**Crop spraying drone, 50 L**

**Who and why**
- For contractors who spray rice and other field crops where tractors sink or damage the crop.
- We make sprayer components on our own lines and pay for our own tooling. We'll build 20,000 drones a year.

**Work**
- Carry 50 L (50 kg) of liquid and spray at least 15 L/min.
- Droplet size selectable in flight, 150 to 300 µm at full flow.
- Show the liquid left to within 1 L, while filling and flying.
- Hover fully loaded for 5 minutes with a fifth of the charge left.
- Full thrust at least 1.5 times the loaded weight, for gusts and pull-ups.

**Handling**
- At most 75 kg empty, with battery. Two people lift it on to a truck with the battery out.
- One person folds it without tools to 1.3 m long and 1.2 m wide.
- The motors must not start unless everything that folds is locked open.
- The tank lifts out for washing without tools.

**Must fit our flight battery**
- 52 V, 40 Ah, 15 kg, 800 A for 10 s.
- Body 336 mm wide, 130 mm deep and 314 mm high without its handle. A contact block reaches 74 mm ahead of it.
- It drops in from above on two side rails, 28 mm wide and 356 mm over both, with a sprung bolt in each.

**Environment**
- Farm chemicals, sun, dust, 0 to 40 °C, and washing with a hose after each day.

**Cost**
- Factory cost of at most 5,000 dollars without the battery, at full volume.

# The design

## What the battery allows

At the mass limit the aircraft weighs 75 + 50 = 125 kg, or 1,226 N. Four fifths of 52 V × 40 Ah is 1.66 kWh, so five minutes of hover allows 20 kW. Ideal hover power is T^1.5/√(2ρA). I assume that 61% of the battery's power becomes ideal hover power.

| Choice | Option | At the brief's limits | Result |
|---|---|---|---|
| Rotors | four of 1.42 m | 18.0 kW, 5.5 min | chosen |
| | six of 1.0 m | 20.9 kW, 4.8 min | too short, and two more motors |
| | eight of 1.0 m, in coaxial pairs | 25.6 kW, 3.9 min | too short |
| Arm fold | sideways, about an upright pin | latch holds 1.3 kN | chosen |
| | upward | latch holds 6.8 kN | lift works against the latch |
| Tank | behind the battery | liquid about 35 mm from the rotors' middle when full | chosen |
| | ahead of the battery | about 260 mm off | trim shifts by about 127 N m as it empties |

I aim for 60 kg empty, so 110 kg loaded, 15 kW in hover and 550 N from each rotor at full thrust.

## Arms that pass each other

The front fold pins stand 620 mm up and the rear ones 459 mm. The side beams between them slope 17°. Folded front arms lie back above the beams, and rear arms lie forward below them.

Full thrust bends a rear arm with 550 N × 0.825 m = 454 N m at its pin. The 12 mm pin puts 6.3 kN on each fork plate, 72 mm apart. On 4.65 mm of full bore that is 113 MPa, against about 160 MPa yield for A380. The tube, 55 mm outside and 51 inside, sees 377 N m at the sleeve's mouth: 377,000/4,258 = 89 MPa. In carbon it weighs 0.4 kg; aluminium of the same section would weigh 0.7 kg.

The latch holds only rotor torque and the side pull of the canted rotor: 40 + 550 × sin 6° × 0.76 = 84 N m. On a 66.5 mm lever that is 1.3 kN. A thrust screw in the lever bears on a hardened pin 2.5 mm past centre, so load draws the lever shut. A hook holds its tail. A Hall switch under the tail senses a magnet in the lever, and the controller reads it before arming.

The beams are 70 × 34 × 2 mm box. Rear thrust gives about 310 N m, and 52 MPa at the 12 mm cable hole. Each end is bonded over four tongues and takes eight M6 screws.

## Turning a 1.42 m rotor without a gearbox

| Per rotor | Needed | Available |
|---|---|---|
| Hover, 270 N at 1,550 rpm | 19 N m | 20 N m continuous |
| Full thrust, 550 N at 2,200 rpm | 39 N m | 40 N m peak |
| Controller at full thrust | 9.0 kW/0.88/52 V = 197 A | 200 A for 10 s |

Direct drive saves a gearbox that would need oil and seals. Two 6004 bearings carry the shaft. With 270 N of axial load, one alone should last about 57,000 hours: (9,400/540)³ million turns at 1,550 rpm.

Each blade pivots on one M8 bolt between PTFE washers, and folds back along its arm. There are 160,000 blades a year. Laying them up in carbon by hand would work against the cost target, so I mould them in filled nylon. They are 11 mm thick at the neck, which would leave voids in one shot, so each is moulded over a core of the same nylon.

## Getting 15 L/min into even drops

Hydraulic nozzles tie droplet size to pressure and flow. A spinning disc sets it by speed. For a 90 mm disc, d = 3.8/ω × √(σ/ρD) gives 150 µm at 6,850 rpm and 300 µm at 3,400 rpm. Throwing 7.5 L/min from the rim at 6,850 rpm takes 0.125 × 717 × 0.045² = 0.18 N m. The motor gives 0.2 N m.

One disc hangs under each rear rotor on a rubber neck. Two centrifugal pumps feed them, each driven by magnets through a closed wall, so the pumps need no shaft seals. A diaphragm valve at each head stops drips.

The tank stands on three 100 kg load cells, which weigh what is left. Cups under the tank drop over their buttons. Nothing else holds it, so with the battery out it lifts straight out.

## Tooling that 20,000 a year pays for

| Pieces | Material | Process, and what it asks |
|---|---|---|
| Cross frame halves (4), leg sockets, root sleeves, levers, motor mounts, stator carriers, bells, heat sinks | aluminium A380 | die casting: draft, ribs, machining only at fits and holes |
| Side beams, cross tubes; skids | aluminium 6061-T6 | sawn and drilled; bent in T4, then aged to T6 |
| Arm tubes | carbon | bought, slotted and drilled |
| Hub plates, blade clamps | aluminium 7075-T6 | forging: one shared outline |
| Blades and cores (8 each), controller cases, clamps | PA6-GF30, in V0 grade for the cases | injection moulding |
| Nose and tail covers | ASA | injection moulding: 2.5 mm walls |
| Tank | HDPE | blow moulding: even wall, round corners |
| Pumps, feed cups | PP-GF30 | injection moulding: threads cut afterwards |
| Spray discs and cones | PPS-GF40 | injection moulding |
| Atomizer necks, skid shoes, plug boot | EPDM | rubber moulding |
| Bus bars | copper | stamping |

Each cross frame is one casting used twice, face to face. Motor mounts are also pairs of like halves.

Battery, small motors, the lift motors' stators and magnet rings, bearings, radars, cameras, antennas, load cells, flow meter and fittings are bought.

## Leads and hoses through the folds

Hover draws 15,000/52 = 290 A, and full thrust about 790 A. Two copper bars in the nose share this between four pairs of AWG6 leads. They run inside the frames and arm tubes, and the rear ones also inside the beams, to a controller beside each motor, and wear a braided sleeve across the fold. A loose coil in the tube takes up the movement. Hoses of 12 mm follow the beams and rear arms.

Throttle reaches each controller twice, by CAN and by its own PWM wire.

## Building and servicing it

1. Close the cross frames, bond and screw the beams, and bolt on the landing gear.
2. Fit battery guides, the two front load cells, nose brackets, battery plug and bars.
3. Build each arm with its motor, then pin it in its fork with its lever.
4. Fit the motor guards, thread the arms' leads, hang the atomizers and close the controllers. Then fit the tail cover and the rear load cell.
5. Lower in the tank with its pumps, close the nose, fit the blades and drop in the battery.

To wash the tank, take out the battery, pull the hoses from their push-in ports, unplug its cable and lift. Two bolts free both blades of a rotor.

## Check against the brief

- **50 L:** met; the tank is marked to 55 L.
- **15 L/min:** to be tested.
- **150 to 300 µm:** to be tested. Top disc speed is for reduced flow only; at 7.5 L/min it would overload the motor.
- **Liquid left within 1 L:** to be tested, with hoses attached.
- **Five minutes' hover:** met. At 65 kg empty, hover takes 15 × (115/110)^1.5 = 16 kW, and 1.66 kWh/16 kW = 6.2 min.
- **Thrust 1.5 times weight:** met on a full pack, at 2,200/1,128 = 1.95 with 65 kg empty. I estimate 1.6 on a half-empty one, too close to count as shown; that and lower charge are to be tested.
- **75 kg empty:** met at 60 kg, of which two people lift 45 kg with the battery out. Adding up pieces and wiring points nearer 65 kg, or 50 kg to lift, which still passes but uses up the motors' hover margin: 19 × 115/110 = 19.9 of 20 N m.
- **Folded size:** met, about 1.18 × 1.04 m with the latch levers open. The width is 2 × (240 + 825 sin 10° + 19 cos 10° + 119) mm. No tools are needed.
- **No start unless locked:** to be tested for the four arms; missed for the blades, which have no lock or sensor and rely on spin to swing them out. Before release, each blade needs a lock that closes by hand, and a sensor that the controller reads before arming. How to read a lock on a turning hub, and keep that hub in balance, is still to be worked out.
- **Tank out without tools:** met, once the battery is out.
- **Battery fit:** met on size and rails: the guides leave 340 mm for the body's 336, and slots 29 mm wide and 357 mm across for the rails' 28 and 356. The plug floats 1.5 mm to find the battery, so the cover's opening clears it by 2 mm all round. Current isn't shown, even without spraying: at full thrust the rotors take 790 A and the electronics 2 A, 792 of its 800 A, but that assumes 88% efficiency and 52 V under load. Both must be measured, and the controllers' limits set to hold the total. Pumps and discs would add 16 A and pass the limit by 1%, so the flight controller must stop them when the rotors draw more than 780 A.
- **Chemicals, sun, dust, heat and washing:** to be tested. The nose seams have no gaskets, so the distribution board is to be varnished, all but its contacts; the varnish isn't in the model yet. Those contacts and the bus bars' terminals still need sealing from wash water.
- **Cost:** not costed; the parts must be priced against the 5,000 dollars before tooling is ordered. Moulded blades, four motors, shared castings and sawn beams serve it.

One weak spot I can't accept: the tank has no hold-down, so a sharp drop could lift it from its 10 mm cups. Before release, it needs a restraint that opens without tools and leaves the cells free to weigh. A strap ahead of the lid won't do: it would pull 120 mm behind the front cups, and the rear cup is 378 mm behind them. With 5 mm of slack, the tank could tip forward and raise its rear cup by 5 × 378/120 = 16 mm. How to hold the tail down too, clear of the lid and the folding arms, is still to be worked out.

Another weak spot stays open: motors and controllers have almost nothing spare at full thrust. They need higher ratings, or a thrust cap that still leaves 1.5 times the weight. A cap won't restore the motors' hover margin: that takes a higher continuous rating or less weight.

design.py (build123d, millimetres) builds the pieces and their assembly, and ends with product, the parts list, where each made piece names the folder of its shop programs. Its other words: bodies: what moves as one, the first standing still; joins: how the copies of a body hold; joints: a tree, each at 0 in the pose drawn; flexible: thin and springy; stops: copies that meet at the end of a range; order: each copy with the way it comes from, and how far; show: about six seconds of the product at work; limbs: a latch, tab or flap that bends as part of its piece; carries: the load of its use; yearly: how many are made in a year; spec: the ratings, loads, sizes and flows of such a product; drives: what moves each axis; tools: tool points with their payload; balances: it walks, flies, swims or balances; harnesses: wires and cables with their ends, holds and runs, cut to length. Part 1 of 5:

FILE: design.py
"""Crop spraying quadcopter: 50 L, four folding arms, 56 in rotors, two rotary atomizers. +x is the nose, +y the left side."""
from collections import defaultdict
from functools import cache
from math import atan2, copysign, cos, degrees, hypot, pi, radians, sin, sqrt, tan

from build123d import *


# ---- Airframe
DRAFT = 1
LEAN = 8  # the fold axes lean toward the nose
FRONT_AT, REAR_AT = (303, 0, 620), (-305, 0, 459)  # middles of the cross frames
PIN_Y = 240
SPLAY = {"front": 27, "rear": 39}  # open arm, from abeam
REACH = {"front": 760, "rear": 825}  # fold pin to rotor
CANT = {"front": 6, "rear": 3}  # rotor about its arm, for yaw
FOLDED = 10  # folded arm, from the beam
FRAME_IN, FRAME_OUT, FRAME_H, FRAME_WALL, FRAME_FLOOR, FORK_GAP = -30, 50, 39, 3.5, 3, 33.35
LEAD_IN, DOWEL_D, DOWEL_L = 0.5, 8, 10
SOCKET_BOLTS = [(-22, 214), (55, 198), (-22, 150)]
FRAME_BOLTS = {"front": [(42, 100), (-22, 40), (42, 40)], "rear": [(-22, 60), (42, 25)]}
BEAM_Y, BEAM_W, BEAM_H, BEAM_WALL = 199, 34, 70, 2
TONGUE_L, TONGUE_T, TONGUE_BOND, TONGUE_SCREWS = 60, 6, 0.2, [(-39, 25), (-80, 6)]
BEAM_TIE_X, HOSE_TIE = {"supply": -235, "signal": -70}, (-264, -2)  # they keep leads and hoses off the edges of the rear frame's windows
PLATE_X, PLATE_SIZE, PLATE_T, PLATE_RIVETS, RIVET_D = -40, (76, 42), 1.02, (33, 16), 2.5
CLIP_AT, CLIP_W, CLIP_FOOT, CLIP_BARB, CLIP_SCREWS = 162, 24, 8, 3, (-44, -78)
GUIDE_X, GUIDE_W, GUIDE_T, GUIDE_Z, GUIDE_BOLT_X, GUIDE_BOLT_Z = 160, 76, 12, (463, 699), 24, (573, 621)
CHEEK_W, CHEEK_D, CHEEK_Z = 46, 44, (562, 700)
STAPLE_W, STAPLE_T, STAPLE_TOP, STAPLE_SCREW, STAPLE_WINDOW = 24, 2.66, 715, (26, 668), (8, 700, 710)
CELL_X, CELL_Z, CELL_BASE, CELL_H, CELL_PITCH, SEAT_L = 45, 618, 14, 29, 50, 64
SEAT_BOLTS = [(25, 572), (65, 584)]
SPACER_BUSH_D, SOFT_HOLE, SPACER_BUSH_L, RIVET_HEAD = 8, 7.7, {"clip": 7, "front": 9, "rear": 14}, 0.6  # screws tighten on these bushes, not on rubber or foam
GROMMET_X, GROMMET_D, TIE_MOUNT_H, TIES, TROUGH_TIE = 118, 12, 5, [(1, -40), (-1, -40), (1, 140)], (28, 184, 110)

# ---- Landing gear
LEG_D, LEG_WALL, LEG_BEND, CROSS_D, CROSS_WALL = 28, 2, 56, 22, 1.5
LEG_TOP = {"front": (22, 205), "rear": (10, 205)}
LEG_RAKE, LEG_SPREAD = {"front": 0.255, "rear": -0.44}, 0.1  # run per unit of length
SOCKET_FLOOR, SOCKET_L, SOCKET_PIN = 11, 60, 46
SKID_Z, SKID_ARCH, KNEE_AT, HEEL_X = 19, 75, 330, -455
SKID_X, SHOE_X = (305, 220, -240, -325), (345, -372)
CROSS_AT, CROSS_GAP, LAMP_AT, LAMP_OUT, LAMP_DIP, EAR_T = {"front": 234, "rear": 198}, 16, 172, 71, 25, 7
SPLIT, NIP, CLAMP_T, TEE_PIN, TEE_BOLTS = 0.4, 0.15, 4.4, 50, [(25, 22), (21, -22)]  # SPLIT: half the gap of a clamp; NIP: what its screws close of that

# ---- Arm, about its fold pin: x along it, +y the side it folds to
TUBE_D, TUBE_WALL, TUBE_Y, TUBE_PAST = 55, 2, -19, 26
BLOCK_L, BLOCK_H, BLOCK_Y, SLEEVE_L, SLEEVE_D, BOND = 65, 32, (-51, 13.5), 140, 62, 0.1
PIN_D, BUSH_D, LATCH_D, LATCH_AT = 12, 14, 6, (50, -64)
STRIKER_X, STRIKER_D, STRIKER_L, PAST_CENTRE, THRUST_D, THRUST_L = 88, 8, 20, 2.5, 8, 30
THRUST_Y = LATCH_AT[1] - PAST_CENTRE  # the load's line passes outside the latch pin, and draws the lever shut
TRUNNION_X, TRUNNION_D, TRUNNION_L, LEVER_IN, LEVER_OPEN = 111, 14, 35, -56, 66
KEEPER_X, KEEPER_L, KEEPER_D, HOOK_W, HOOK_T, HOOK_BARB, HOOK_OPEN = 185, 50, 61, 14, 2, 3, 10
SENSOR_X, SENSOR_D, CLOCK_X, CLOCK_D = 205, 8, 122, 5
ESC_X, ESC_L, ESC_W, ESC_RIM, SINK_T, FIN_H, FIN_PITCH, FINS = -195, 184, 94, 64, 3.5, 12, 6, 26
ESC_LID_SCREWS, ESC_STRAP_SCREWS, ESC_BOARD_SCREWS = (82, 37), (62, 34.2), (69, 33)
ESC_BOARD, ESC_SLOT, PCB_T, PAD_T, PAD_GAP, STAND_OFF, BRIDGE_X = (150, 76), (-68, -44, -13, 13), 2, 1.5, 1.2, 4.5, (24, 52)
SUPPLY_X, SUPPLY_PITCH, PHASE_X, PHASE_PITCH = -13, 16, sum(BRIDGE_X) / 2, 23
TERMINAL_D, TERMINAL_H, TERMINAL_HOLE, TERMINAL_NECK, PALM_T, BARREL_D, CABLE_LUG_L = 11, 11, 8.2, PCB_T + 0.4, 1.5, 9, 26
GASKET_T, GASKET_GAP = 1.5, 1

# ---- Motor and propeller, about the rotor axis: z = 0 on the tube's axis
MOUNT_X, MOUNT_H, MOUNT_BOLTS = (-55, 28), 40, (20, 36)
PEG_X, PEG_D = -38, 8
STATOR_D, STATOR_BORE, STATOR_Z, SLOTS, POLES, LEAD_R, LEAD_Z = 147, 110, (64, 89), 36, 30, 66, 44
YOKE_T, TOOTH_W, TIP_W, POLE_W, AIR_GAP = 3.5, 6, 10, 12, 0.5  # the motor's back iron, teeth and magnets
SHAFT_D, BEARING_D, BEARING_W, SPACER_L, CIRCLIP_T, SHIM_T = 20, 42, 12, 26, 1.2, 0.5  # 6004 bearings
BEARING_SEAT = BEARING_D - 0.02  # N7
COVER_SCREW_R, BEARING_COVER_D, BEARING_COVER_T = 25, 59, 1.52
BELL_D, BELL_BORE, BELL_Z, HUB_Z, HUB_SCREW_R, PILOT_D = 166, 160, (58, 102), 116, 18, 25
FAN_D, FAN_Z, FAN_SCREW_R, VANES = 205, 112, 68, 24
BOLT_R, HUB_T, CLAMP_PLATE_T, ROOT_T, ROOT_R, WASHER_T, BLADE_BUSH_D = 55, 10, 6, 12, 22, 1, 12
SPRING_D, SPRING_BORE, SPRING_T, SPRING_GAP = 25, 12.2, 0.7, 1  # disc spring DIN 2093 C 25 and its fitted height
ROOT_STACK = ROOT_T + 2 * WASHER_T + SPRING_GAP
# Blade stations: distance from the bolt, chord, sweep, pitch, camber, thickness
BLADE = [(10, 38, 0, 0, 0, 11), (24, 39, 0, 0, 0, 11), (42, 41, 0, 1, 0.4, 11), (70, 50, -2, 7, 1.8, 11), (120, 78, -8, 17, 3.6, 10.5), (175, 100, -13, 22, 4.6, 10), (245, 102, -13, 20, 4.6, 9),
         (330, 92, -10, 17, 4, 7.8), (430, 78, -7, 14, 3.2, 6.5), (530, 62, -5, 12, 2.4, 5), (610, 48, -6, 10.5, 1.8, 3.6), (656, 28, -12, 9.5, 1, 2.2)]
SHANK, PRE_CONE, BLADE_FOLD, GATE_FLAT = (30, 120), 3.5, 117.5, 0.2  # SHANK: where the flat neck turns into the aerofoil
CORE_END, CORE_CHORD, CORE_SHARE, CORE_PIPS = 560, (0.08, 0.76, 0.91), 0.36, (BLADE[5], BLADE[7])  # shares of chord (from, to, to in the neck) and thickness
BLADE_HEADING = {"front left": 45, "front right": 62, "rear left": 87, "rear right": 121}
GUARD_Z, GUARD_WAIST, HOSE_X = -50, 10, 44

# ---- Atomizer, down from the motor guard
CRANK, NECK_FLANGE, RING_Z, CUP_Z, CUP_SCREW_R, INLET_Z, OUTLET_D, DISC_Z, DISC_D = -35, 5, (-197, -185), -225, 27, -213, 23, -243, 90
SHELL = [(-38, 0, 20, 20), (-56, 0, 20, 20), (-70, -4, 23, 21), (-90, -12, 29, 24), (-115, -23, 35, 27), (-132, -28, 36, 28), (-152, -31, 33, 28.5), (-165, CRANK, 28.6, 28.5), (-192, CRANK, 28.6, 28.5)]
SHELL_SCREWS, VALVE_AT, SMALL_MOTOR_SCREW = [(6, -80), (-44, -120)], (38, -108), 12.5
RING_GROOVE_R, RING_PEG_Z, RING_PEG_D, RING_PEG_L, NECK_PEG_Z, NECK_PEG_D, NECK_PEG_R = 23, RING_Z[1] - 5.5, 2.5, 3, -52.5, 4, (17.5, 11)

# ---- Tank and pumps
TANK_WALL, TANK_R, TANK_Y, SUMP_Y, TANK_SEAT_Z, TANK_BELLY_Z = 3, (4, 9), 225, 155, 665, 580
NECK_AT, NECK_TILT, NECK_D, NECK_H, NECK_PITCH = (-195, 0, 795), 15, 160, 26, 7
SUMP_CORNER, PUMP_OFF, PUMP_UP, PORT_D = (22, 322), 48, 28, 30
VOLUTE_Z, OUTLET_Z, WALL_Z, PUMP_MOTOR_Z, PUMP_SCREW_R, LUG_Y, LUG_SCREW = 36, 66, (80, 83), (100, 145), 31.5, 118, 42
WAIST_X, METER_Z, MODULE_Z, UNIT_SCREW_Y, FLOAT_AT, FLOAT_HOLE, TANK_BOSS_D = 55, 508, 574, 40, (-5, 70), 22, 12

# ---- Nose
SKIN, BLEND, NOSE_Y, SEAM_X, FACE_X, DECK_Z, RECESS_Z = 2.5, 6, 222, 312, 438, 775, 700
NOSE_SPACER, TAIL_SPACER, CELL_SPACER = 110, 40, 30
RADAR_X, RADAR_D, RADAR_Z, RADAR_SCREW, RADAR_SEAL = 405, 122, (762, 932), 58, (118, 3)
ANTENNA_AT, AERIAL_AT, FACE_SCREW = (346, 190, 776), (450, 135, 597), (172, 649)
BRACKET_Y, BRACKET_T, CAMERA_AT, CHIN_AT = 40, 9, (497, 0, 751), (468, 0, 572)
BOARD_AT, BOARD_SIZE, BOARD_T, BOARD_SCREW_Z, BUFFER_Z = (376, 0, 720), (260, 62), 2, 22, 117
SOCKETS = {"feed": (16, -20), "payload": (62, -20), "front radar": (-20, 4), "rear radar": (80, -6), "rear cell": (-82, -6), "battery": (-22, -20), "flight link": (116, -6),
           **{name.format(word): (side * x, y) for side, word in ((1, "left"), (-1, "right")) for name, x, y in (
               ("front {} arm", 122, -20), ("rear {} arm", 110, -20), ("{} lamp", 96, -20), ("{} cell", 96, -6), ("{} module", 116, 8))}}
MODULE_AT, MODULE_SCREWS = (13, 150), [(0, -47), (0, 47)]
PLUG_X, PLUG_SEAT, PLUG_BASE, BAR_X, BAR_Z, BAR_SIZE, BAR_HOLES = 283, (322, 684), 690, 385, (668, 632), (170, 24, 3.04), (18, 72)
BATTERY_X, BATTERY_Y, BATTERY_Z, RAIL_W, RAIL_Y, RAIL_Z = (108, 238), 168, (436, 750), 28, 178, 475
LOCK_BOLT_Y, LOCK_BOLT_T, LOCK_TRAVEL, PLUG_GAP, FUSE_TAB = (156, 186), 7, 8, 2, 0.8

FRAME = {"front": Location(FRONT_AT, (0, LEAN, 0)), "rear": Location(REAR_AT, (0, LEAN, 0)) * Rot(0, 0, 180)}
FLIP = Rot(180, 0, 0)
ALONG_X, ALONG_Y = Rot(0, 90, 0), Rot(-90, 0, 0)
SIDE, FACE = Plane.XZ.location, Plane.YZ.location  # sketches in (x, z) and in (y, z)
NECK = Location(NECK_AT, (0, -NECK_TILT, 0))
PUMPS = Location((SUMP_CORNER[0], 0, SUMP_CORNER[1]), (0, 45, 0)) * Pos(PUMP_OFF, 0, PUMP_UP)
X, Y, Z = Vector(1, 0, 0), Vector(0, 1, 0), Vector(0, 0, 1)


# ======== Features
def at(frame, *p):
    return (frame * Pos(*p)).position


def way(frame, v):
    return at(frame, *v) - frame.position


def rect(x0, x1, y0, y1):
    return [(x0, y0), (x1, y0), (x1, y1), (x0, y1)]


def centred(length, width):
    return rect(-length / 2, length / 2, -width / 2, width / 2)


def corners(x, y):
    return rect(-x, x, -y, y)


def paired(points):
    """The points, then their images across y = 0 in reverse."""
    return [*points, *((p[0], -p[1], *p[2:]) for p in reversed(points) if p[1])]


def circle_of(radius, count, start=0):
    return [(radius * cos(radians(start + 360 * k / count)), radius * sin(radians(start + 360 * k / count))) for k in range(count)]


def rounded(points, radii, close=True):
    """A polyline with an arc in each corner that has a radius."""
    stops = []
    for k, (p, r) in enumerate(zip(points, radii)):
        a, b = (points[k - 1] - p).normalized(), (points[(k + 1) % len(points)] - p).normalized()
        half = radians(a.get_angle(b)) / 2
        stops.append([p + a * (r / tan(half)), p + (a + b).normalized() * (r / sin(half) - r), p + b * (r / tan(half))] if r else [p])
    edges = []
    for k, stop in enumerate(stops):
        if len(stop) > 1:
            edges.append(Edge.make_three_point_arc(*stop))
        if close or k + 1 < len(stops):
            edges.append(Edge.make_line(stop[-1], stops[(k + 1) % len(stops)][0]))
    return Wire(edges)


def sketch(points, z=0, r=0, inset=0):
    """A closed outline of corners (x, y) or (x, y, radius), moved inward by inset."""
    spots = [Vector(p[0], p[1], z) for p in points]
    turn = copysign(1, sum(a.cross(b).Z for a, b in zip(spots, spots[1:] + spots[:1])))
    moved, radii = [], []
    for k, p in enumerate(spots):
        a, b = (p - spots[k - 1]).normalized(), (spots[(k + 1) % len(spots)] - p).normalized()
        moved.append(p + Z.cross(a + b) * (turn * inset / (1 + a.dot(b))))
        radius = points[k][2] if len(points[k]) > 2 else r
        radii.append(radius and max(radius - inset * copysign(1, turn * a.cross(b).Z), 0.3))
    return rounded(moved, radii)


def pad(points, z0, z1, r=0, draft=DRAFT, inset=0):
    """An outline at z0, extruded to z1 and narrowing on the way by its draft."""
    if not draft:
        return Solid.extrude(Face(sketch(points, z0, r, inset)), (0, 0, z1 - z0))
    return Solid.make_loft([sketch(points, z0, r, inset), sketch(points, z1, r, inset + abs(z1 - z0) * tan(radians(draft)))], True)


def block(x0, x1, y0, y1, z0, z1, r=0):
    return pad(rect(x0, x1, y0, y1), z0, z1, r, 0)


def turned(profile):
    """A profile of corners (radius, z) revolved about z."""
    return Solid.revolve(Face(SIDE * sketch(profile)), 360, Axis.Z)


def boss(d, z0, z1, centre=(0, 0), draft=DRAFT):
    return Pos(*centre) * turned([(0, z0), (d / 2, z0), (d / 2 - abs(z1 - z0) * tan(radians(draft)), z1), (0, z1)])


def rod(d, z0, z1, centre=(0, 0)):
    return boss(d, z0, z1, centre, 0)


def ring(outside, bore, z0, z1):
    return turned(rect(bore / 2, outside / 2, z0, z1))


def centre_hole(depth):
    """For a 60 degree centre, below z = 0."""
    return turned([(0, 0), (depth * tan(radians(30)), 0), (0, -depth)])


def hexagon(flats, z0, z1):
    return pad(circle_of(flats / sqrt(3), 6), z0, z1, draft=0)


def rib(a, b, thick, z0, z1, draft=DRAFT):
    middle = Pos((a[0] + b[0]) / 2, (a[1] + b[1]) / 2) * Rot(0, 0, degrees(atan2(b[1] - a[1], b[0] - a[0])))
    return middle * pad(centred(hypot(b[0] - a[0], b[1] - a[1]), thick), z0, z1, draft=draft)


def across(points, y0=-400, y1=400, r=0):
    """A side outline (x, z), extruded from y0 to y1."""
    return SIDE * pad(points, -y1, -y0, r, 0)


def both(solid, plane=Plane.XY):
    return solid.fuse(solid.mirror(plane)).clean()


def faceted(facets, wall=0, blend=0, sides=(1, -1)):
    """A block trimmed by facets (point, outward normal) and by their images on the right side; wall moves them all inward, blend rounds the outside's creases."""
    solid = Solid.make_box(2400, 2400, 2400, Plane((-1200, -1200, -1200)))
    for (x, y, z), (a, b, c) in facets:
        for side in sides if b else (1,):
            normal = Vector(a, side * b, c).normalized()
            solid = solid.split(Plane(Vector(x, side * y, z) - normal * (blend or wall), z_dir=normal), Keep.BOTTOM)
    return solid.offset_3d([], blend - wall) if blend else solid


def join(*solids):
    for solid in solids:
        add(solid)


def cut(*solids):
    for solid in solids:
        add(solid, mode=Mode.SUBTRACT)


def keep(solid):
    add(solid, mode=Mode.INTERSECT)


PITCH = {3: 0.5, 4: 0.7, 5: 0.8, 6: 1, 8: 1.25, 10: 1.5}


def hole(start, along, d, depth, kind="drill", lead=0):
    """kind: drill, point (drilled, blind), ream, seat (reamed, blind), tap (through), blind (tapped to depth, drilled deeper) or sink (the far mouth of a bore); lead: its chamfer."""
    return {"at": Vector(start), "along": Vector(along), "d": d, "depth": depth, "kind": kind, "lead": lead}


def pin_bore(start, along, d, length):
    """Reamed, with a lead-in at both mouths."""
    return [hole(start, along, d, length + 2, "ream", LEAD_IN), hole(Vector(start) + along * length, -along, d, 1, "sink", LEAD_IN)]


def drill(holes):
    tools = []
    for h in holes:
        r, depth = h["d"] / 2, h["depth"]
        profile = [(0, 0), (r, 0), (r, depth), (0, depth)]
        if h["kind"] == "blind":
            core, floor = r - PITCH[h["d"]] / 2, depth + 3 * PITCH[h["d"]]
            profile[3:] = [(core, depth), (core, floor), (0, floor + 0.6 * core)]
        if h["kind"] in ("point", "seat"):
            profile[3] = (0, depth + 0.6 * r)
        if h["lead"]:
            profile[1:2] = [(r + h["lead"], 0), (r, h["lead"])]
        tools.append(Plane(h["at"], z_dir=h["along"]).location * turned(profile))
    add(tools, mode=Mode.SUBTRACT)


def mirrored(piece):
    with BuildPart() as part:
        add(piece.mirror(Plane.XZ))
    return part.part


# ======== Centre frame
def fork(end):
    return Pos(0, PIN_Y) * Rot(0, 0, 90 - SPLAY[end])


def on_fork(end, *points):
    return [tuple(at(fork(end), x, y))[:2] for x, y in points]


def wall_corner(end, x, y):
    """Where the fork's wall at y meets the frame's wall at x."""
    splay = radians(SPLAY[end])
    return on_fork(end, ((x + y * cos(splay)) / sin(splay), y))[0]


BEAM_ENDS = [at(FRAME[end], FRAME_IN, 0, 0) for end in ("rear", "front")]
BEAM_L = (BEAM_ENDS[1] - BEAM_ENDS[0]).length
BEAM_SLOPE = (BEAM_ENDS[1] - BEAM_ENDS[0]).get_angle(X)
BEAM = Location((BEAM_ENDS[0] + BEAM_ENDS[1]) / 2, (0, -BEAM_SLOPE, 0))
MITRE = BEAM_SLOPE + LEAN
BEAM_IN, BEAM_OUT = BEAM_Y - BEAM_W / 2, BEAM_Y + BEAM_W / 2
CLIP_X, CLIP_Y, _ = at(Pos(0, PIN_Y) * Rot(0, 0, 180 - FOLDED), CLIP_AT, TUBE_Y)


def frame_rooms(end):
    """The trough, the forks' mouths and the cable notches of a cross frame half."""
    inner, outer, stop = FRAME_IN + FRAME_WALL, FRAME_OUT - FRAME_WALL, BLOCK_Y[0]
    mouth = [(outer, 200), wall_corner(end, outer, stop), *on_fork(end, (80, stop), (80, 40)), (-45, 280), (-45, 222.5), (-15, 222.5), (-15, 200)]
    side = [pad(mouth, 0, FORK_GAP), fork(end) * pad(rect(32, 80, -80, stop - 2.7), 0, FORK_GAP),
            pad(rect(-36, -20, 190.5, 206.5), 0, 28), pad(rect(-36, -20, 158, 181), 0, 24), pad(rect(40, 56, 120, 186), 0, 24),
            fork(end) * across([(58, FORK_GAP - 1), (58, FORK_GAP), (64, FORK_GAP + 2), (64, FORK_GAP - 1)], stop + 3, 20)]
    return [pad(rect(inner, outer, -207, 207), 0, FRAME_H - FRAME_FLOOR, 1.5), *side, *(s.mirror(Plane.XZ) for s in side)]


def frame_casting(end):
    wall = BLOCK_Y[0] - 4
    outline = paired([wall_corner(end, FRAME_OUT, wall), *on_fork(end, (62, wall), (62, 17), (-7, 17)), (FRAME_IN, 221)])
    root = (BEAM_H / 2 - BEAM_WALL - 0.3) / cos(radians(MITRE))
    tongue = across([(FRAME_IN + 2, 0), (FRAME_IN + 2, root), (FRAME_IN, root), (FRAME_IN - root / tan(radians(MITRE)), 0)])
    bore, floor, tip = BEAM_W / 2 - BEAM_WALL - TONGUE_BOND, FRAME_H - FRAME_FLOOR, FRAME_IN - TONGUE_L
    blade = [(tip, bore - TONGUE_T), (FRAME_IN + 3, bore - TONGUE_T), (FRAME_IN + 3, bore), (tip + 5, bore), (tip, bore - 1.5)]
    fittings = [fork(end) * pad([(34, -50), (42, -73, 7), (58, -73, 7), (61, -50)], FORK_GAP, FRAME_H), Pos(*SOCKET_BOLTS[1]) * pad(paired([(-7, 6.5), (6.5, 6.5, 6)]), 0, FRAME_H)]
    fittings += [pad([(x, BEAM_Y + side * y) for x, y in blade], 0, FRAME_H, draft=0.6) & tongue for side in (1, -1)]
    with BuildPart() as part:
        join(pad(outline, 0, FRAME_H, 3), *fittings, *(f.mirror(Plane.XZ) for f in fittings))
        cut(*frame_rooms(end))
        for x, y in paired([SOCKET_BOLTS[2], *FRAME_BOLTS[end]]):
            add(Pos(x, y) * Rot(0, 0, 180 * (x > 0)) * pad(paired([(-6, 6.4), (6.5, 6.4, 6)]), floor + 1, 0))
        for side in (1, -1):  # floor ribs
            join(rib((-27, side * 140), (47, side * 60), 2.5, floor + 1, floor - 6), rib((-27, side * 75), (47, side * 4), 2.5, floor + 1, floor - 6))
        with Locations(*paired([SOCKET_BOLTS[2], *FRAME_BOLTS[end]])):
            cut(boss(5.5, floor, -1, draft=-0.8), rod(5.5, floor, FRAME_H))
        with Locations(*paired(SOCKET_BOLTS[:2])):
            cut(boss(5.3, 0, FRAME_H, draft=-0.6))
    return part.part


def frame_holes(end):
    plate = FRAME_H - FORK_GAP
    left = [*pin_bore((0, PIN_Y, FRAME_H), -Z, PIN_D, plate), *pin_bore(at(fork(end), *LATCH_AT, FRAME_H), -Z, LATCH_D, plate),
            hole((*SOCKET_BOLTS[2], 0), Z, DOWEL_D, DOWEL_L / 2 + 1, "seat", 0.3)]
    left += [hole((x, BEAM_OUT - BEAM_WALL, z), -Y, 6, TONGUE_T + 1, "tap") for x, z in TONGUE_SCREWS]
    left += [hole((x, BEAM_IN + BEAM_WALL, z), Y, 6, TONGUE_T + 1, "tap") for x, z in TONGUE_SCREWS]
    left += [hole((MODULE_AT[0] + x, MODULE_AT[1] + y, FRAME_H), -Z, 3, 5, "tap") for x, y in MODULE_SCREWS if end == "front"]
    return left + [{**h, "at": h["at"] - Y * 2 * h["at"].Y, "along": h["along"] - Y * 2 * h["along"].Y} for h in left]


def frame_half(end):
    with BuildPart() as part:
        add(frame_casting(end))
        drill(frame_holes(end))
    return part.part


def make_front_frame_half():
    return frame_half("front")


def make_rear_frame_half():
    return frame_half("rear")


def tongue_spots(end):
    return [at(FRAME[end], x, 0, z) for x, z in paired(TONGUE_SCREWS)]


def clip_spots(end):
    return [at(FRAME[end], CLIP_X, 0, z if end == "front" else -z) for z in CLIP_SCREWS]


GUIDE_SPOTS = [Vector(GUIDE_X + GUIDE_BOLT_X, 0, z) for z in GUIDE_BOLT_Z]
SEAT_SPOTS = [Vector(x, 0, z) for x, z in SEAT_BOLTS]


def beam_holes(side):
    def row(spots, face, d, depth):
        return [hole(at(BEAM.inverse(), *p) + Y * face * BEAM_W / 2, Y * -face, d, depth) for p in spots]
    holes = [hole((GROMMET_X, 0, BEAM_H / 2), -Z, GROMMET_D, 3), *row(GUIDE_SPOTS + SEAT_SPOTS, side, 5.5, BEAM_W)]
    for end in FRAME:
        holes += row(tongue_spots(end), side, 6.2, 3) + row(tongue_spots(end), -side, 6.2, 3) + row(clip_spots(end), side, 7, 3)
    holes += [hole((PLATE_X + x, -BEAM_W / 2, z), Y, RIVET_D, 3) for x, z in corners(*PLATE_RIVETS) if side < 0]
    return holes + [hole((x, y, BEAM_H / 2), -Z, 5.5, 3) for x in BEAM_TIE_X.values() for y in (-8, 8)]


def beam(side):
    slant, half = BEAM_H / 2 * tan(radians(MITRE)), BEAM_L / 2
    with BuildPart() as part:
        with BuildSketch(Plane.YZ):
            RectangleRounded(BEAM_W, BEAM_H, BEAM_WALL)
            Rectangle(BEAM_W - 2 * BEAM_WALL, BEAM_H - 2 * BEAM_WALL, mode=Mode.SUBTRACT)
        extrude(amount=BEAM_L, both=True)
        keep(across([(-half - 2 * slant, -BEAM_H), (half - 2 * slant, -BEAM_H), (half + 2 * slant, BEAM_H), (-half + 2 * slant, BEAM_H)]))
        drill(beam_holes(side))
    return part.part


def make_left_beam():
    return beam(1)


def make_right_beam():
    return beam(-1)


PLATE_OUTLINE = [(x, y, 3) for x, y in centred(*PLATE_SIZE)]


def make_type_plate():
    with BuildPart() as part:
        add(pad(PLATE_OUTLINE, 0, PLATE_T, draft=0))
        cut(*(rod(RIVET_D, 0, PLATE_T, p) for p in corners(*PLATE_RIVETS)))
    return part.part


CLIP_HOLES = [hole((CLIP_FOOT + 1, y, 0), -X, SOFT_HOLE, CLIP_FOOT + 1) for y in CLIP_SCREWS]


def clip_moulding():
    """x out from the beam, y up; the jaws spring over the folded arm's tube."""
    x, r, throat = CLIP_Y - BEAM_OUT, TUBE_D / 2, TUBE_D / 2 - CLIP_BARB
    outline = [(0, -88), (CLIP_FOOT, -88), (CLIP_FOOT, -35), (x + 22, -35), (x + 22, -30), (x + 12, -24), (x + 12, 24), (x + 22, 30), (x + 22, 35), (x - 17, 35, 30), (0, -22)]
    with BuildPart() as part:
        add(pad(outline, 0, CLIP_W / 2, 2))
        cut(pad([(x - r - 2, -r, r - 1), (x + 6, -r), (x + 12, -throat), (x + 30, -throat), (x + 30, throat), (x + 12, throat), (x + 6, r), (x - r - 2, r, r - 1)], 0, CLIP_W, draft=-DRAFT),
            pad([(5, -31), (x - 13, -31), (x - 27, -20), (x - 34, -5), (x - 34, 10), (5, -24)], CLIP_W / 2, 2, 1.5))
        mirror(about=Plane.XY)
    return part.part


def make_arm_clip():
    with BuildPart() as part:
        add(clip_moulding())
        drill(CLIP_HOLES)
    return part.part


def make_battery_guide():
    """Ribbed channel; the battery's rail slides down it on to the floor. z = 0 lies on the beam."""
    low, top = GUIDE_Z
    slot, edge = RAIL_W / 2 + 0.5, GUIDE_W / 2
    with BuildPart() as part:
        horn = [(edge, low), (edge, STAPLE_TOP), (slot + 6, STAPLE_TOP), (slot + 4, top, 0.5)]
        add(pad([*horn, *((-x, *rest) for x, *rest in reversed(horn))], 0, GUIDE_T, 3))
        cut(pad([(-slot, RAIL_Z - 0.1), (slot, RAIL_Z - 0.1), (slot, top - 12), (slot + 3, top + 2), (-slot - 3, top + 2), (-slot, top - 12)], GUIDE_T, 3.5),
            pad(rect(-slot, slot, low + 3, RAIL_Z - 3.5), GUIDE_T, 3.5, 1))
        steps = [low + 3, 510, 552, 597, 642, top - 14]
        for side in (1, -1):
            cut(*(pad(rect(side * (slot + 3), side * (edge - 3), a, b - 3), GUIDE_T, 3.5, 1.5) for a, b in zip(steps, steps[1:])),
                pad([(side * x, z) for x, z in ((slot + 2.7, top - 14), (edge - 3, top - 14), (edge - 3, top - 3), (slot + 5, top - 3))], GUIDE_T, 3.5, 1.5),
                pad(rect(side * (slot + 8.5), side * (edge - 3), top, STAPLE_TOP - 3), GUIDE_T, 3.5, 1.5))
            cut(*(boss(5.5, 0, 4, (side * GUIDE_BOLT_X, z), -DRAFT) for z in GUIDE_BOLT_Z), boss(4.3, 0, 4, (side * STAPLE_SCREW[0], STAPLE_SCREW[1]), -DRAFT))
    return part.part


def cheek_rooms():
    outline = rect(-CHEEK_W / 2, CHEEK_W / 2, *CHEEK_Z)
    return [pad(outline, 0, CHEEK_D - 3, 4, inset=3), pad(rect(-40, 40, 540, 643), 0, BEAM_W), pad(rect(-40, 40, STAPLE_SCREW[1] - 9, STAPLE_TOP), 0, STAPLE_T + 0.4)]


def make_guide_cheek():
    """Cover that straddles the beam opposite the guide."""
    with BuildPart() as part:
        add(pad(rect(-CHEEK_W / 2, CHEEK_W / 2, *CHEEK_Z), 0, CHEEK_D, 4))
        chamfer(part.edges().group_by(Axis.Z)[-1], 1.5)
        cut(*cheek_rooms())
        with Locations(*((0, z) for z in GUIDE_BOLT_Z)):
            add(boss(11, CHEEK_D - 2, BEAM_W))
            cut(boss(5.5, CHEEK_D - 3, BEAM_W, draft=-DRAFT), rod(5.5, CHEEK_D - 3, CHEEK_D))
        cut(*(pad(rect(x, x + 10, 580, 650), CHEEK_D, CHEEK_D - 1, 2, 10) for x in (-18, 8)))
    return part.part


STAPLE_OUTLINE = [(x, z, 2) for z, x in paired([(-8, STAPLE_SCREW[0] + 8), (8, STAPLE_SCREW[0] + 8), (14, STAPLE_W / 2), (STAPLE_TOP - STAPLE_SCREW[1], STAPLE_W / 2)])]
STAPLE_EYE = [(x, z - STAPLE_SCREW[1], 1.5) for x, z in rect(-STAPLE_WINDOW[0], *STAPLE_WINDOW)]
STAPLE_HOLES, STAPLE_HOLE = circle_of(STAPLE_SCREW[0], 2), 4.3


def make_battery_latch():
    """Staple; the battery's sprung bolt rides down its top bar and shoots into the eye."""
    with BuildPart() as part:
        add(pad(STAPLE_OUTLINE, 0, STAPLE_T, draft=0))
        cut(pad(STAPLE_EYE, 0, STAPLE_T, draft=0), *(rod(STAPLE_HOLE, 0, STAPLE_T, p) for p in STAPLE_HOLES))
    return part.part


SEAT_SECTION = [(y, z) for z, y in paired([(0, BEAM_W / 2 + 3.1), (-53, BEAM_W / 2 + 3.1), (-53, BEAM_W / 2 + 0.1), (-6, BEAM_W / 2 + 0.1)])]
SEAT_HOLES = [hole((x - CELL_X, 21, z - CELL_Z), -Y, 5.5, 42) for x, z in SEAT_BOLTS] + [hole((s * CELL_PITCH / 2, 0, 0), -Z, 5, 7, "tap") for s in (1, -1)]


def make_cell_seat():
    with BuildPart() as part:
        add(FACE * pad(SEAT_SECTION, -SEAT_L / 2, SEAT_L / 2, draft=0))
        drill(SEAT_HOLES)
    return part.part


# ======== Landing gear
def hand_of(end, side):
    """+1 where the arm folds anticlockwise, seen from above."""
    return side if end == "front" else -side


def leg(end, side=1):
    """z runs down the leg from the frame's underside; x lies in the side view."""
    x, y = LEG_TOP[end]
    down = Vector(LEG_RAKE[end], side * LEG_SPREAD, -sqrt(1 - LEG_RAKE[end] ** 2 - LEG_SPREAD**2))
    return Plane(at(FRAME[end], x, y * hand_of(end, side), -FRAME_H), x_dir=down.cross(Y), z_dir=down).location


def socket_seat(end):
    """The frame's underside, seen from the left socket."""
    return leg(end).inverse() * FRAME[end] * Pos(0, 0, -FRAME_H)


def socket_holes(end):
    seat = socket_seat(end)
    return [hole(at(seat, x, y * hand_of(end, 1)), way(seat, -Z), 5, 8, "tap") for x, y in SOCKET_BOLTS[:2]] + [
        hole(at(seat, SOCKET_BOLTS[2][0], SOCKET_BOLTS[2][1] * hand_of(end, 1)), way(seat, -Z), 5.5, 8), hole((0, 20, SOCKET_PIN), -Y, 4.2, 40)]


def socket_casting(end):
    seat, hand = socket_seat(end), hand_of(end, 1)
    seen = lambda points: [tuple(at(seat, x, y * hand))[:2] for x, y in points]
    with BuildPart() as part:
        add(pad(seen([(-31, 140), (-12, 140), (66, 190), (66, 207), (36, 226), (-31, 224)]), -40, 45, 6) & (seat * block(-99, 99, -300, 300, -6.5, 0)))
        add(boss(LEG_D + 9, -15, SOCKET_L))
        for x, y in seen([(-29, 186), (8, 156)]):
            reach = hypot(x, y)
            add(Rot(0, 0, degrees(atan2(y, x))) * (rib((0, 0), (reach, 0), 6.5, -40, SOCKET_L) & across([(0, -40), (reach, -40), (reach, 16), (16, SOCKET_PIN - 6), (0, SOCKET_PIN - 6)])))
        add(pad(centred(11, LEG_D + 11), -15, SOCKET_L - 5, 2, 0.6))
        cut(seat * block(-200, 200, -400, 400, 0, 99), boss(LEG_D + 0.1, SOCKET_FLOOR, SOCKET_L, draft=-0.6), boss(LEG_D - 4, SOCKET_FLOOR, -20))
    return part.part


@cache
def leg_socket(end):
    with BuildPart() as part:
        add(socket_casting(end))
        drill(socket_holes(end))
    return part.part


def make_front_left_socket():
    return leg_socket("front")


def make_front_right_socket():
    return mirrored(leg_socket("front"))


def make_rear_left_socket():
    return leg_socket("rear")


def make_rear_right_socket():
    return mirrored(leg_socket("rear"))


def skid_corners():
    front, rear = leg("front"), leg("rear")
    toe = at(front, 0, 0, (SKID_Z - front.position.Z) / way(front, Z).Z)
    runner = [Vector(x, toe.Y, z) for x, z in zip((*SKID_X, HEEL_X), (SKID_Z, SKID_ARCH, SKID_ARCH, SKID_Z, SKID_Z))]
    return [at(front, 0, 0, SOCKET_FLOOR), toe, *runner, at(rear, 0, 0, KNEE_AT), at(rear, 0, 0, SOCKET_FLOOR)]


SKID_HOLES = [hole(at(leg(end), 0, 15, SOCKET_PIN), way(leg(end), -Y), 4.2, 30) for end in FRAME]


@cache
def make_left_skid():
    points = skid_corners()
    path = rounded(points, [0, *[LEG_BEND] * (len(points) - 2), 0], close=False)
    with BuildPart() as part:
        with BuildSketch(Plane(points[0], z_dir=points[1] - points[0])):
            Circle(LEG_D / 2)
            Circle(LEG_D / 2 - LEG_WALL, mode=Mode.SUBTRACT)
        sweep(path=path)
        drill(SKID_HOLES)
    return part.part


def make_right_skid():
    return mirrored(make_left_skid())


def cross_half(end):
    return round(at(leg(end), 0, 0, CROSS_AT[end]).Y - CROSS_GAP, 1)


def cross_holes(end):
    return [hole((0, s * (cross_half(end) + CROSS_GAP - TEE_PIN), 12), -Z, 4.2, 24) for s in (1, -1)] + [hole((0, 0, 12), -Z, 6, 4)] * (end == "front")


def cross_tube(end):
    with BuildPart() as part:
        with BuildSketch(Plane.XZ):
            Circle(CROSS_D / 2)
            Circle(CROSS_D / 2 - CROSS_WALL, mode=Mode.SUBTRACT)
        extrude(amount=cross_half(end), both=True)
        drill(cross_holes(end))
    return part.part


def make_front_cross_tube():
    return cross_tube("front")


def make_rear_cross_tube():
    return cross_tube("rear")


def saddle(bore, z0, z1, wall=3):
    """The outside of a clamp round a tube, with bevelled ends."""
    r = bore / 2
    return turned([(0, z0), (r, z0), (r + wall, z0 + 1), (r + wall, z1 - 1), (r, z1), (0, z1)])


ABOVE_SPLIT = (-300, 300, -300, 300, SPLIT, 300)
TEE_LEG = Rot(0, 0, -degrees(atan2(LEG_SPREAD, sqrt(1 - LEG_SPREAD**2)))) * ALONG_Y


def tee_rooms():
    return [TEE_LEG * rod(LEG_D, -40, 40), ALONG_X * rod(CROSS_D, 0, 70)]


@cache
def make_tee_clamp():
    with BuildPart() as part:
        join(TEE_LEG * saddle(LEG_D, -31, 31), ALONG_X * saddle(CROSS_D, 0, 62),
             pad([(0, -28), (26, -30), (46, -10), (46, 10), (31, 28), (0, 29)], SPLIT, CLAMP_T, 4), boss(10, SPLIT, 15, (TEE_PIN, 0)))
        keep(block(*ABOVE_SPLIT))
        cut(*tee_rooms(), *(boss(4.3, 0, 16, p, -0.6) for p in [*TEE_BOLTS, (TEE_PIN, 0)]))
    return part.part


def make_tee_clamp_mate():
    return mirrored(make_tee_clamp())


def clamp_bolts(d):
    return [(-d / 2 - 9, 0), (d / 2 + 10, 0), (d / 2 + 24, 0)]


def tube_clamp(d, width):
    with BuildPart() as part:
        join(ALONG_Y * saddle(d, -width / 2, width / 2), pad(paired([(-d / 2 - 16, 8), (-d / 2, width / 2 - 2), (d / 2 + 31, width / 2 - 2)]), SPLIT, CLAMP_T, 3))
        keep(block(*ABOVE_SPLIT))
        join(*(boss(10, SPLIT, z, p) for z, p in zip((NIP, NIP, 0), clamp_bolts(d))))  # heels on which the screws come tight
        cut(ALONG_Y * rod(d, -width, width), *(boss(4.3, 0, 5, p, -DRAFT) for p in clamp_bolts(d)))
    return part.part


def make_lamp_clamp():
    return tube_clamp(LEG_D, 50)


def make_radar_clamp():
    return tube_clamp(CROSS_D, 24)


def make_skid_shoe():
    """Rubber sleeve, pushed along the skid before the sockets go on."""
    with BuildPart() as part:
        add(turned([(LEG_D / 2, -16), (SKID_Z - 2, -16), (SKID_Z, -12), (SKID_Z, 12), (SKID_Z - 2, 16), (LEG_D / 2, 16)]))
    return part.part


# ======== Arm
TUBE_AXIS = Pos(0, TUBE_Y) * ALONG_X


def arm_tip(end, hand):
    """The rotor's frame, seen from the fold pin."""
    return Pos(REACH[end], TUBE_Y) * Rot(90 - 90 * hand - hand * CANT[end], 0, 0)


def sleeve_rooms():
    """The cable passage, the tube's socket with its window and the notch that bares the striker, and the truss pockets."""
    passage = FACE * pad(rect(BLOCK_Y[0] + 3.5, -10.5, -29, 29), -20, BLOCK_L - 5, 3, 0.8)
    socket = [TUBE_AXIS * boss(TUBE_D - 0.6, SLEEVE_L, BLOCK_L + 0.5, draft=0.6), FACE * pad(paired([(-11.5, 25), (-29, 24), (-44, 10)]), BLOCK_L + 1, BLOCK_L - 5, 4, 2),
              FACE * Pos(THRUST_Y, 0) * pad(centred(20, THRUST_D + 3.8), SLEEVE_L, STRIKER_X + 1)]
    middle, cell = (36, 0), rect(8.5, 63, -30, 30)
    truss = [SIDE * pad([a, b, middle], -BLOCK_Y[1] - 1, 7.5, 2.8, 1.5, 1.3) for a, b in zip(cell, cell[1:] + cell[:1])]
    return passage, socket, truss


def sleeve_casting():
    stop, flank = BLOCK_Y
    passage, socket, truss = sleeve_rooms()
    lug = [(BLOCK_L + 1, stop + 4), (STRIKER_X - 6, THRUST_Y - 2), (STRIKER_X + 1, THRUST_Y - 2), (STRIKER_X + 1, stop + 4)]
    with BuildPart() as part:
        add(both(pad([(-flank, flank, flank - 0.5), (-flank, -8, 10), (4, stop), (BLOCK_L, stop), (BLOCK_L, flank)], 0, BLOCK_H, 2)))
        join(TUBE_AXIS * turned([(0, BLOCK_L - 3), (SLEEVE_D / 2, BLOCK_L - 3), (SLEEVE_D / 2, SLEEVE_L - 1.5), (SLEEVE_D / 2 - 1.5, SLEEVE_L), (0, SLEEVE_L)]), both(pad(lug, 0, 4)))
        add(both(boss(STRIKER_D + 6.5, 0, STRIKER_L / 2, (STRIKER_X, THRUST_Y))))
        cut(passage, *socket, *truss, both(boss(BUSH_D - 0.5, BLOCK_H, 0, draft=0.8)))
    return part.part


SLEEVE_HOLES = [*pin_bore((0, 0, BLOCK_H), -Z, BUSH_D, 2 * BLOCK_H), hole((STRIKER_X, THRUST_Y, STRIKER_L / 2), -Z, STRIKER_D - 0.02, STRIKER_L, "ream", 0.3),
                hole((CLOCK_X, TUBE_Y + SLEEVE_D / 2, 0), -Y, CLOCK_D - 0.02, 5, "ream")]


def make_root_sleeve():
    with BuildPart() as part:
        add(sleeve_casting())
        cut(TUBE_AXIS * rod(TUBE_D + 2 * BOND, BLOCK_L, SLEEVE_L))
        drill(SLEEVE_HOLES)
    return part.part


LEVER_FACE = [(36, 33), (72, 33), (100, 17), (128, 17), (156, 10), (176, 10), (184, 12.5), (232, 12.5, 7)]
LEVER_BACK = [(20, -78), (132, -78, 20), (168, -65, 20), (240, -65)]
LEVER_HOLES = [*(hole((*LATCH_AT, s * 34), Z * -s, LATCH_D + 0.1, 8, "ream") for s in (1, -1)), hole((TRUNNION_X, THRUST_Y, 17), -Z, TRUNNION_D, 36, "ream", LEAD_IN)]
MAGNET_SEAT = Pos(SENSOR_X, LEVER_IN - 3.5) * ALONG_Y


def lever_rooms():
    """The channel, and the relief that lets the heel swing past the fork."""
    open_end = paired([(20, LEVER_FACE[0][1]), *LEVER_FACE[1:]])
    channel = (SIDE * pad(open_end, -LEVER_IN, 80, 6, inset=4.5)) & (Pos(0, 3) * pad([*LEVER_BACK, (240, -50), (20, -50)], -40, 40, draft=0))
    cup = MAGNET_SEAT * boss(10.4, -4, 3, draft=2).cut(boss(6.3, 3, 0, draft=2))
    return [channel.cut(cup), pad([(48, LEVER_IN), (43, -59), (36, -71), (20, -71), (20, LEVER_IN)], -40, 40, draft=0)]


def lever_casting():
    with BuildPart() as part:
        add(SIDE * pad(paired(LEVER_FACE), -LEVER_IN, 80, 3))
        keep(pad([*LEVER_BACK, (240, -50), (20, -50)], -40, 40, draft=0))
        cut(*lever_rooms())
    return part.part


def make_latch_lever():
    with BuildPart() as part:
        add(lever_casting())
        drill(LEVER_HOLES)
    return part.part


TRUNNION_FIT, TRUNNION_HOLES = TRUNNION_D + 0.05, [hole((TRUNNION_D / 2 + 0.5, 0, 0), -X, THRUST_D, TRUNNION_D + 1, "tap")]


def make_trunnion():
    """Carries the thrust screw that sets the latch's preload"""
    with BuildPart() as part:
        Cylinder(TRUNNION_FIT / 2, TRUNNION_L)
        chamfer(part.edges().filter_by(GeomType.CIRCLE), 0.5)
        cut(Pos(0, 0, TRUNNION_L / 2) * centre_hole(2))
        drill(TRUNNION_HOLES)
    return part.part


FOLD_PIN = {"d": PIN_D - 0.04, "thread": 10, "tail": 16, "flats": 18, "head": 5}
LATCH_PIN = {"d": LATCH_D - 0.04, "thread": 5, "tail": 9, "flats": 10, "head": 3.5}
PIN_GRIP = 2 * FRAME_H  # the nut draws its washer against the shank's shoulder, and can't close the fork


def headed_pin(d, thread, tail, flats, head):
    end = -2 * FRAME_H - tail
    with BuildPart() as part:
        add(turned([(0, head), (flats / 2 - 0.5, head), (flats * 0.6, head - 1), (flats * 0.6, 0), (d / 2, 0), (d / 2, -PIN_GRIP), (thread / 2, -PIN_GRIP), (thread / 2, end), (0, end)]))
        keep(hexagon(flats, end, head))
    return part.part


def make_fold_pin():
    return headed_pin(**FOLD_PIN)


def make_latch_pin():
    return headed_pin(**LATCH_PIN)


KEEPER_HOLES = [hole((-KEEPER_D / 2, 0, SENSOR_X - KEEPER_X), X, SENSOR_D, 5)]
HOOK_ROOT = (-KEEPER_D / 2 - 1, 0, KEEPER_L - HOOK_T / 2)


def keeper_bores():
    return [boss(TUBE_D + BOND, KEEPER_L / 2, z, draft=-0.6) for z in (KEEPER_L, 0)]

def keeper_moulding():
    """Collar on the tube. The lever shuts on its two ribs, and its hook springs over the lever's tail until a thumb pushes it back. x is the arm's y."""
    seat, back, inner = LEVER_IN - TUBE_Y, LEVER_BACK[-1][1] - TUBE_Y - 0.2, KEEPER_L - HOOK_T
    hook = [(-28, KEEPER_L), (back - 12, KEEPER_L), (back - 12, inner), (back - 6, inner), (back - 0.8, inner - HOOK_BARB), (back, inner - HOOK_BARB), (back, inner), (-28, inner)]
    with BuildPart() as part:
        join(boss(KEEPER_D, KEEPER_L, 0, draft=0.6), across(hook, -HOOK_W / 2, HOOK_W / 2))
        join(*(pad(rect(seat, -26, side * 9, side * 11.6), KEEPER_L, 0, draft=0.6) for side in (1, -1)))
        cut(*keeper_bores())
    return part.part


def make_lever_keeper():
    with BuildPart() as part:
        add(keeper_moulding())
        drill(KEEPER_HOLES)
    return part.part


# ---- Speed controller: x along the arm, z out from the tube's axis
ESC_OUTLINE = centred(ESC_L, ESC_W)
ESC_BASE, ESC_SHELF, WELL_W, LENS_W, LENS_H, LENS_Z = 18, 50, 78, 56, 10, 53
VENTS, VENT_PITCH, VENT_W, VENT_Z = 9, 17, 12, (22, 48)
BOARD_Z = ESC_RIM - STAND_OFF - PCB_T  # its component side
POST_Z = BOARD_Z - TERMINAL_H - PALM_T
WIRE_Z, SLOT_SEAT = POST_Z + BARREL_D / 2, TUBE_D / 2 + SKIN
TERMINALS = {"VBAT": (SUPPLY_X, -SUPPLY_PITCH / 2), "GND": (SUPPLY_X, SUPPLY_PITCH / 2), **{f"PH{phase}": (PHASE_X, PHASE_PITCH * k) for k, phase in enumerate("ABC", -1)}}
# Where the leads pass the two grommets, and the bores that grip them
TUBE_PORTS = {"VBAT": (-60, -6, 7.1), "GND": (-60, 6, 7.1), "signal": (-50, -3.5, 3.7), "lock": (-50, 3.5, 2.5)}
END_PORTS = {**{net: (y, WIRE_Z, 7.1) for net, (x, y) in TERMINALS.items() if x > 0}, "atomizer": (PHASE_PITCH / 2, WIRE_Z, 3.9)}
END_WINDOW = rect(-30, 30, WIRE_Z - 7, WIRE_Z + 7)


@cache
def esc_room():
    """The sealed tray, with a flat seat for the tube's grommet."""
    shelf, floor = ESC_SHELF + SKIN, ESC_BASE + SKIN
    tray = pad(ESC_OUTLINE, ESC_RIM, shelf, 8, inset=SKIN).fuse(pad(centred(ESC_L - 2 * SKIN - 1, WELL_W - 2 * SKIN), shelf, floor, 3), pad(centred(ESC_L - 9, 58), floor, 11.5))
    return tray.cut(ALONG_X * rod(2 * SLOT_SEAT, -99, 99), pad(rect(*ESC_SLOT), 20, SLOT_SEAT + 0.1, 7, inset=-SKIN))


def esc_vents(side):
    """They pierce only the apron; the air runs on along the outside of the tray."""
    middles = [VENT_PITCH * (k - (VENTS - 1) / 2) for k in range(VENTS)]
    return [SIDE * pad(rect(x - VENT_W / 2, x + VENT_W / 2, *VENT_Z), -side * (ESC_W / 2 + 2), -side * (ESC_W / 2 - 4), 3, 2) for x in middles]


def esc_windows():
    """For the lens and for the motor leads' grommet."""
    end = ESC_L / 2
    return FACE * Pos(0, LENS_Z) * pad(centred(LENS_W, LENS_H), -end - 2, 5 - end, 2), FACE * pad(END_WINDOW, end + 2, end - 5, 6.5)


def make_controller_case():
    """The vented apron and the closed tray are one moulding"""
    rim, floor, apron = ESC_RIM - GASKET_GAP, ESC_BASE + 1, ESC_W / 2 - SKIN
    with BuildPart() as part:
        join(pad(ESC_OUTLINE, rim, ESC_BASE, 8), pad(centred(ESC_L - 3, 62), ESC_BASE, SPLIT, 2))
        cut(esc_room(), *(pad(rect(4 - ESC_L / 2, ESC_L / 2 - 4, side * (WELL_W / 2 - 0.4), side * apron), ESC_BASE, ESC_SHELF, 2.5, 0.6) for side in (1, -1)))
        for x, y in corners(*ESC_LID_SCREWS):  # the collars stop the lid on its gasket
            nook = lambda *spans: [(x + u * copysign(1, x), y + v * copysign(1, y)) for u, v in rect(*spans)]
            join(pad(nook(-5.6, 8.6, -5.6, 1), floor, ESC_SHELF + SKIN, 1, 0.6), boss(10, ESC_SHELF + SKIN, rim, (x, y), 0.6), boss(GASKET_HOLE, rim, ESC_RIM, (x, y)))
            cut(pad(nook(-3, 5.4, -3, 4), ESC_BASE, ESC_SHELF, 1, 0.6), boss(2.4, ESC_RIM, ESC_SHELF + SKIN, (x, y), 0.5))
        for x, y in corners(*ESC_BOARD_SCREWS):
            add(Pos(x, y) * Rot(0, 0, copysign(90, -y)) * pad(paired([(-5, 3.8), (3.8, 3.8, 3.4)]), floor, BOARD_Z, draft=0.6))
            cut(boss(2.4, BOARD_Z, BOARD_Z - 9, (x, y), 0.5), boss(3.8, ESC_BASE, BOARD_Z - 12, (x, y + copysign(0.6, y)), 0.5))
        for x, y in TERMINALS.values():
            add(boss(TERMINAL_D + 2, 11, POST_Z, (x, y), 1.5))
            cut(rod(6, POST_Z - 8, POST_Z, (x, y)), boss(6, POST_Z - 8, 14, (x, y), 0.6) & esc_room())
        with Locations(*corners(*ESC_STRAP_SCREWS)):
            add(boss(8.6, ESC_BASE, SPLIT, draft=0.6))
            cut(boss(3.5, SPLIT, ESC_BASE - 2, draft=0.5))
        cut(ALONG_X * rod(TUBE_D, -99, 99), pad(rect(*ESC_SLOT), 20, 32, 7, 0.5), *esc_vents(1), *esc_vents(-1), *esc_windows())
    return part.part


GASKET_EDGE = [(x, y, 8) for x, y in ESC_OUTLINE]
GASKET_WINDOW, GASKET_HOLE = paired([(-88.5, 31, 2), (-76, 31, 4), (-76, 43.5, 2), (76, 43.5, 2), (76, 31, 4), (88.5, 31, 2)]), 5


def make_controller_gasket():
    """Seals the rim, and each lid screw on its own"""
    with BuildPart() as part:
        add(pad(GASKET_EDGE, 0, GASKET_T, draft=0))
        cut(pad(GASKET_WINDOW, 0, GASKET_T, draft=0), *(rod(GASKET_HOLE, 0, GASKET_T, p) for p in corners(*ESC_LID_SCREWS)))
    return part.part


def lead_grommet(opening, radius, face, length, ports):
    """A flanged plug, 0.2 tight all round, that seals and grips each lead in a bore of its own"""
    tip = face - length
    with BuildPart() as part:
        join(pad(opening, face, face + 1, radius, 0, -1.5), pad(opening, face, tip + 1, radius, 0, -0.2), pad(opening, tip + 1, tip, radius, 30, -0.2))
        cut(*(rod(d, tip, face + 1, (x, y)) for x, y, d in ports.values()))
    return part.part


def make_tube_grommet():
    """It reaches through the tube's wall, and covers the carbon's edge."""
    return lead_grommet(rect(*ESC_SLOT), 7, SLOT_SEAT + 0.1, 8, TUBE_PORTS)


def make_phase_grommet():
    return lead_grommet(END_WINDOW, 6.5, 0, 6, END_PORTS)


def make_controller_strap():
    with BuildPart() as part:
        add(ALONG_X * saddle(TUBE_D, -ESC_L / 2 - 8, ESC_L / 2 + 30, SKIN))
        with Locations((ESC_STRAP_SCREWS[0], 0), (-ESC_STRAP_SCREWS[0], 0)):
            add(pad(centred(24, 2 * ESC_STRAP_SCREWS[1] + 13), SPLIT, CLAMP_T, 5))
        keep(block(*ABOVE_SPLIT))
        cut(ALONG_X * rod(TUBE_D, -150, 150), *(boss(4.5, 0, 5, p, -DRAFT) for p in corners(*ESC_STRAP_SCREWS)))
    return part.part


def make_heat_sink():
    with BuildPart() as part:
        add(pad(ESC_OUTLINE, 0, SINK_T, 8, 2))
        with GridLocations(FIN_PITCH, 0, FINS, 1):
            add(pad(centred(2.4, ESC_W - 5), SINK_T, SINK_T + FIN_H, draft=2))
        with Locations(*((x, 0) for x in BRIDGE_X)):
            add(pad(centred(14.6, 72), 0, PAD_GAP - STAND_OFF, 2, 5))
        with Locations(*corners(*ESC_LID_SCREWS)):
            cut(boss(3.2, 0, SINK_T, draft=-2))
    return part.part


def make_lamp_lens():
    """Window of the navigation light; z out of the case's end."""
    with BuildPart() as part:
        join(pad(centred(LENS_H + 9, LENS_W + 12), 0, 3, 5, 20), pad(centred(LENS_H - 0.4, LENS_W - 0.4), 0, -1.5, 2))
    return part.part


def circuit_board(size, thick, screws, terminals=()):
    with BuildPart() as part:
        with BuildSketch():
            Rectangle(*size)
            with Locations(*corners(*screws)):
                Circle(1.6, mode=Mode.SUBTRACT)
        extrude(amount=thick)
        cut(*(rod(TERMINAL_HOLE, 0, thick, p) for p in terminals))
    return part.part


def make_controller_board():
    return circuit_board(ESC_BOARD, PCB_T, ESC_BOARD_SCREWS, TERMINALS.values())


# ---- Motor
GUARD_SCREWS = paired([(0, MOUNT_BOLTS[1])])
MOUNT_HOLES = [hole((x, y, MOUNT_H), -Z, 5, 13, "tap") for x, y in GUARD_SCREWS]


def mount_rooms():
    """The bore leaves a peg standing."""
    peg = boss(PEG_D, TUBE_D / 2 + 1, TUBE_D / 2 - TUBE_WALL - 0.5, (PEG_X, 0), 1.5)
    return [(ALONG_X * rod(TUBE_D + 2 * BOND, *MOUNT_X)).cut(peg), *(boss(7.2, 0, MOUNT_H - 12, p) for p in GUARD_SCREWS)]


def mount_casting():
    """One of two like halves, bolted face to face and bonded round the tube. Its peg enters a hole in the tube, and sets the rotor's cant and reach."""
    x, y = MOUNT_BOLTS
    with BuildPart() as part:
        join(ALONG_X * saddle(TUBE_D + 2 * BOND, *MOUNT_X), pad(paired([(-53, 30), (-26, y + 8), (28, y + 8)]), 0, 3.4, 5))
        with Locations(*corners(x, y), *GUARD_SCREWS):
            add(boss(12.6, 0, MOUNT_H))
        for side in (1, -1):
            join(rib((-x, side * y), (x, side * y), 3.6, 0, 28), rib((side * x, -y), (side * x, y), 3.6, 0, 32))
        join(rib((0, -y), (0, y), 3.6, 0, 24), *(rib((web, -y), (web, y), 9, 0, 11) for web in (-x, 0, x)))
        split(bisect_by=Plane.XY)
        cut(*mount_rooms(), *(boss(6.4, 0, MOUNT_H, p, -0.6) for p in corners(x, y)), *(boss(3.9, MOUNT_H, MOUNT_H - 10, p, 1.5) for p in GUARD_SCREWS))
    return part.part


def make_motor_mount():
    with BuildPart() as part:
        add(mount_casting())
        drill(MOUNT_HOLES)
    return part.part


BEARING_TOP = MOUNT_H + 2 * BEARING_W + SPACER_L
CARRIER_PARTING = STATOR_Z[0] - 3
CARRIER_HOLES = [hole((x, y, MOUNT_H), Z, 6, 13, "tap") for x, y in corners(*MOUNT_BOLTS)] + [hole((x, y, MOUNT_H), Z, 3, 8, "blind") for x, y in circle_of(COVER_SCREW_R, 3)]


def carrier_rooms():
    """The well between hub and drum, and the cored bearing bore."""
    well = turned([(25, MOUNT_H + 4, 1.5), (50.5, MOUNT_H + 4, 1.5), (51.5, 96), (24, 96)])
    return well, turned([(0, MOUNT_H - 1), (20.6, MOUNT_H - 1), (20, BEARING_TOP - 0.5), (18, BEARING_TOP - 0.5), (17.8, BEARING_TOP + 3), (0, BEARING_TOP + 3)])
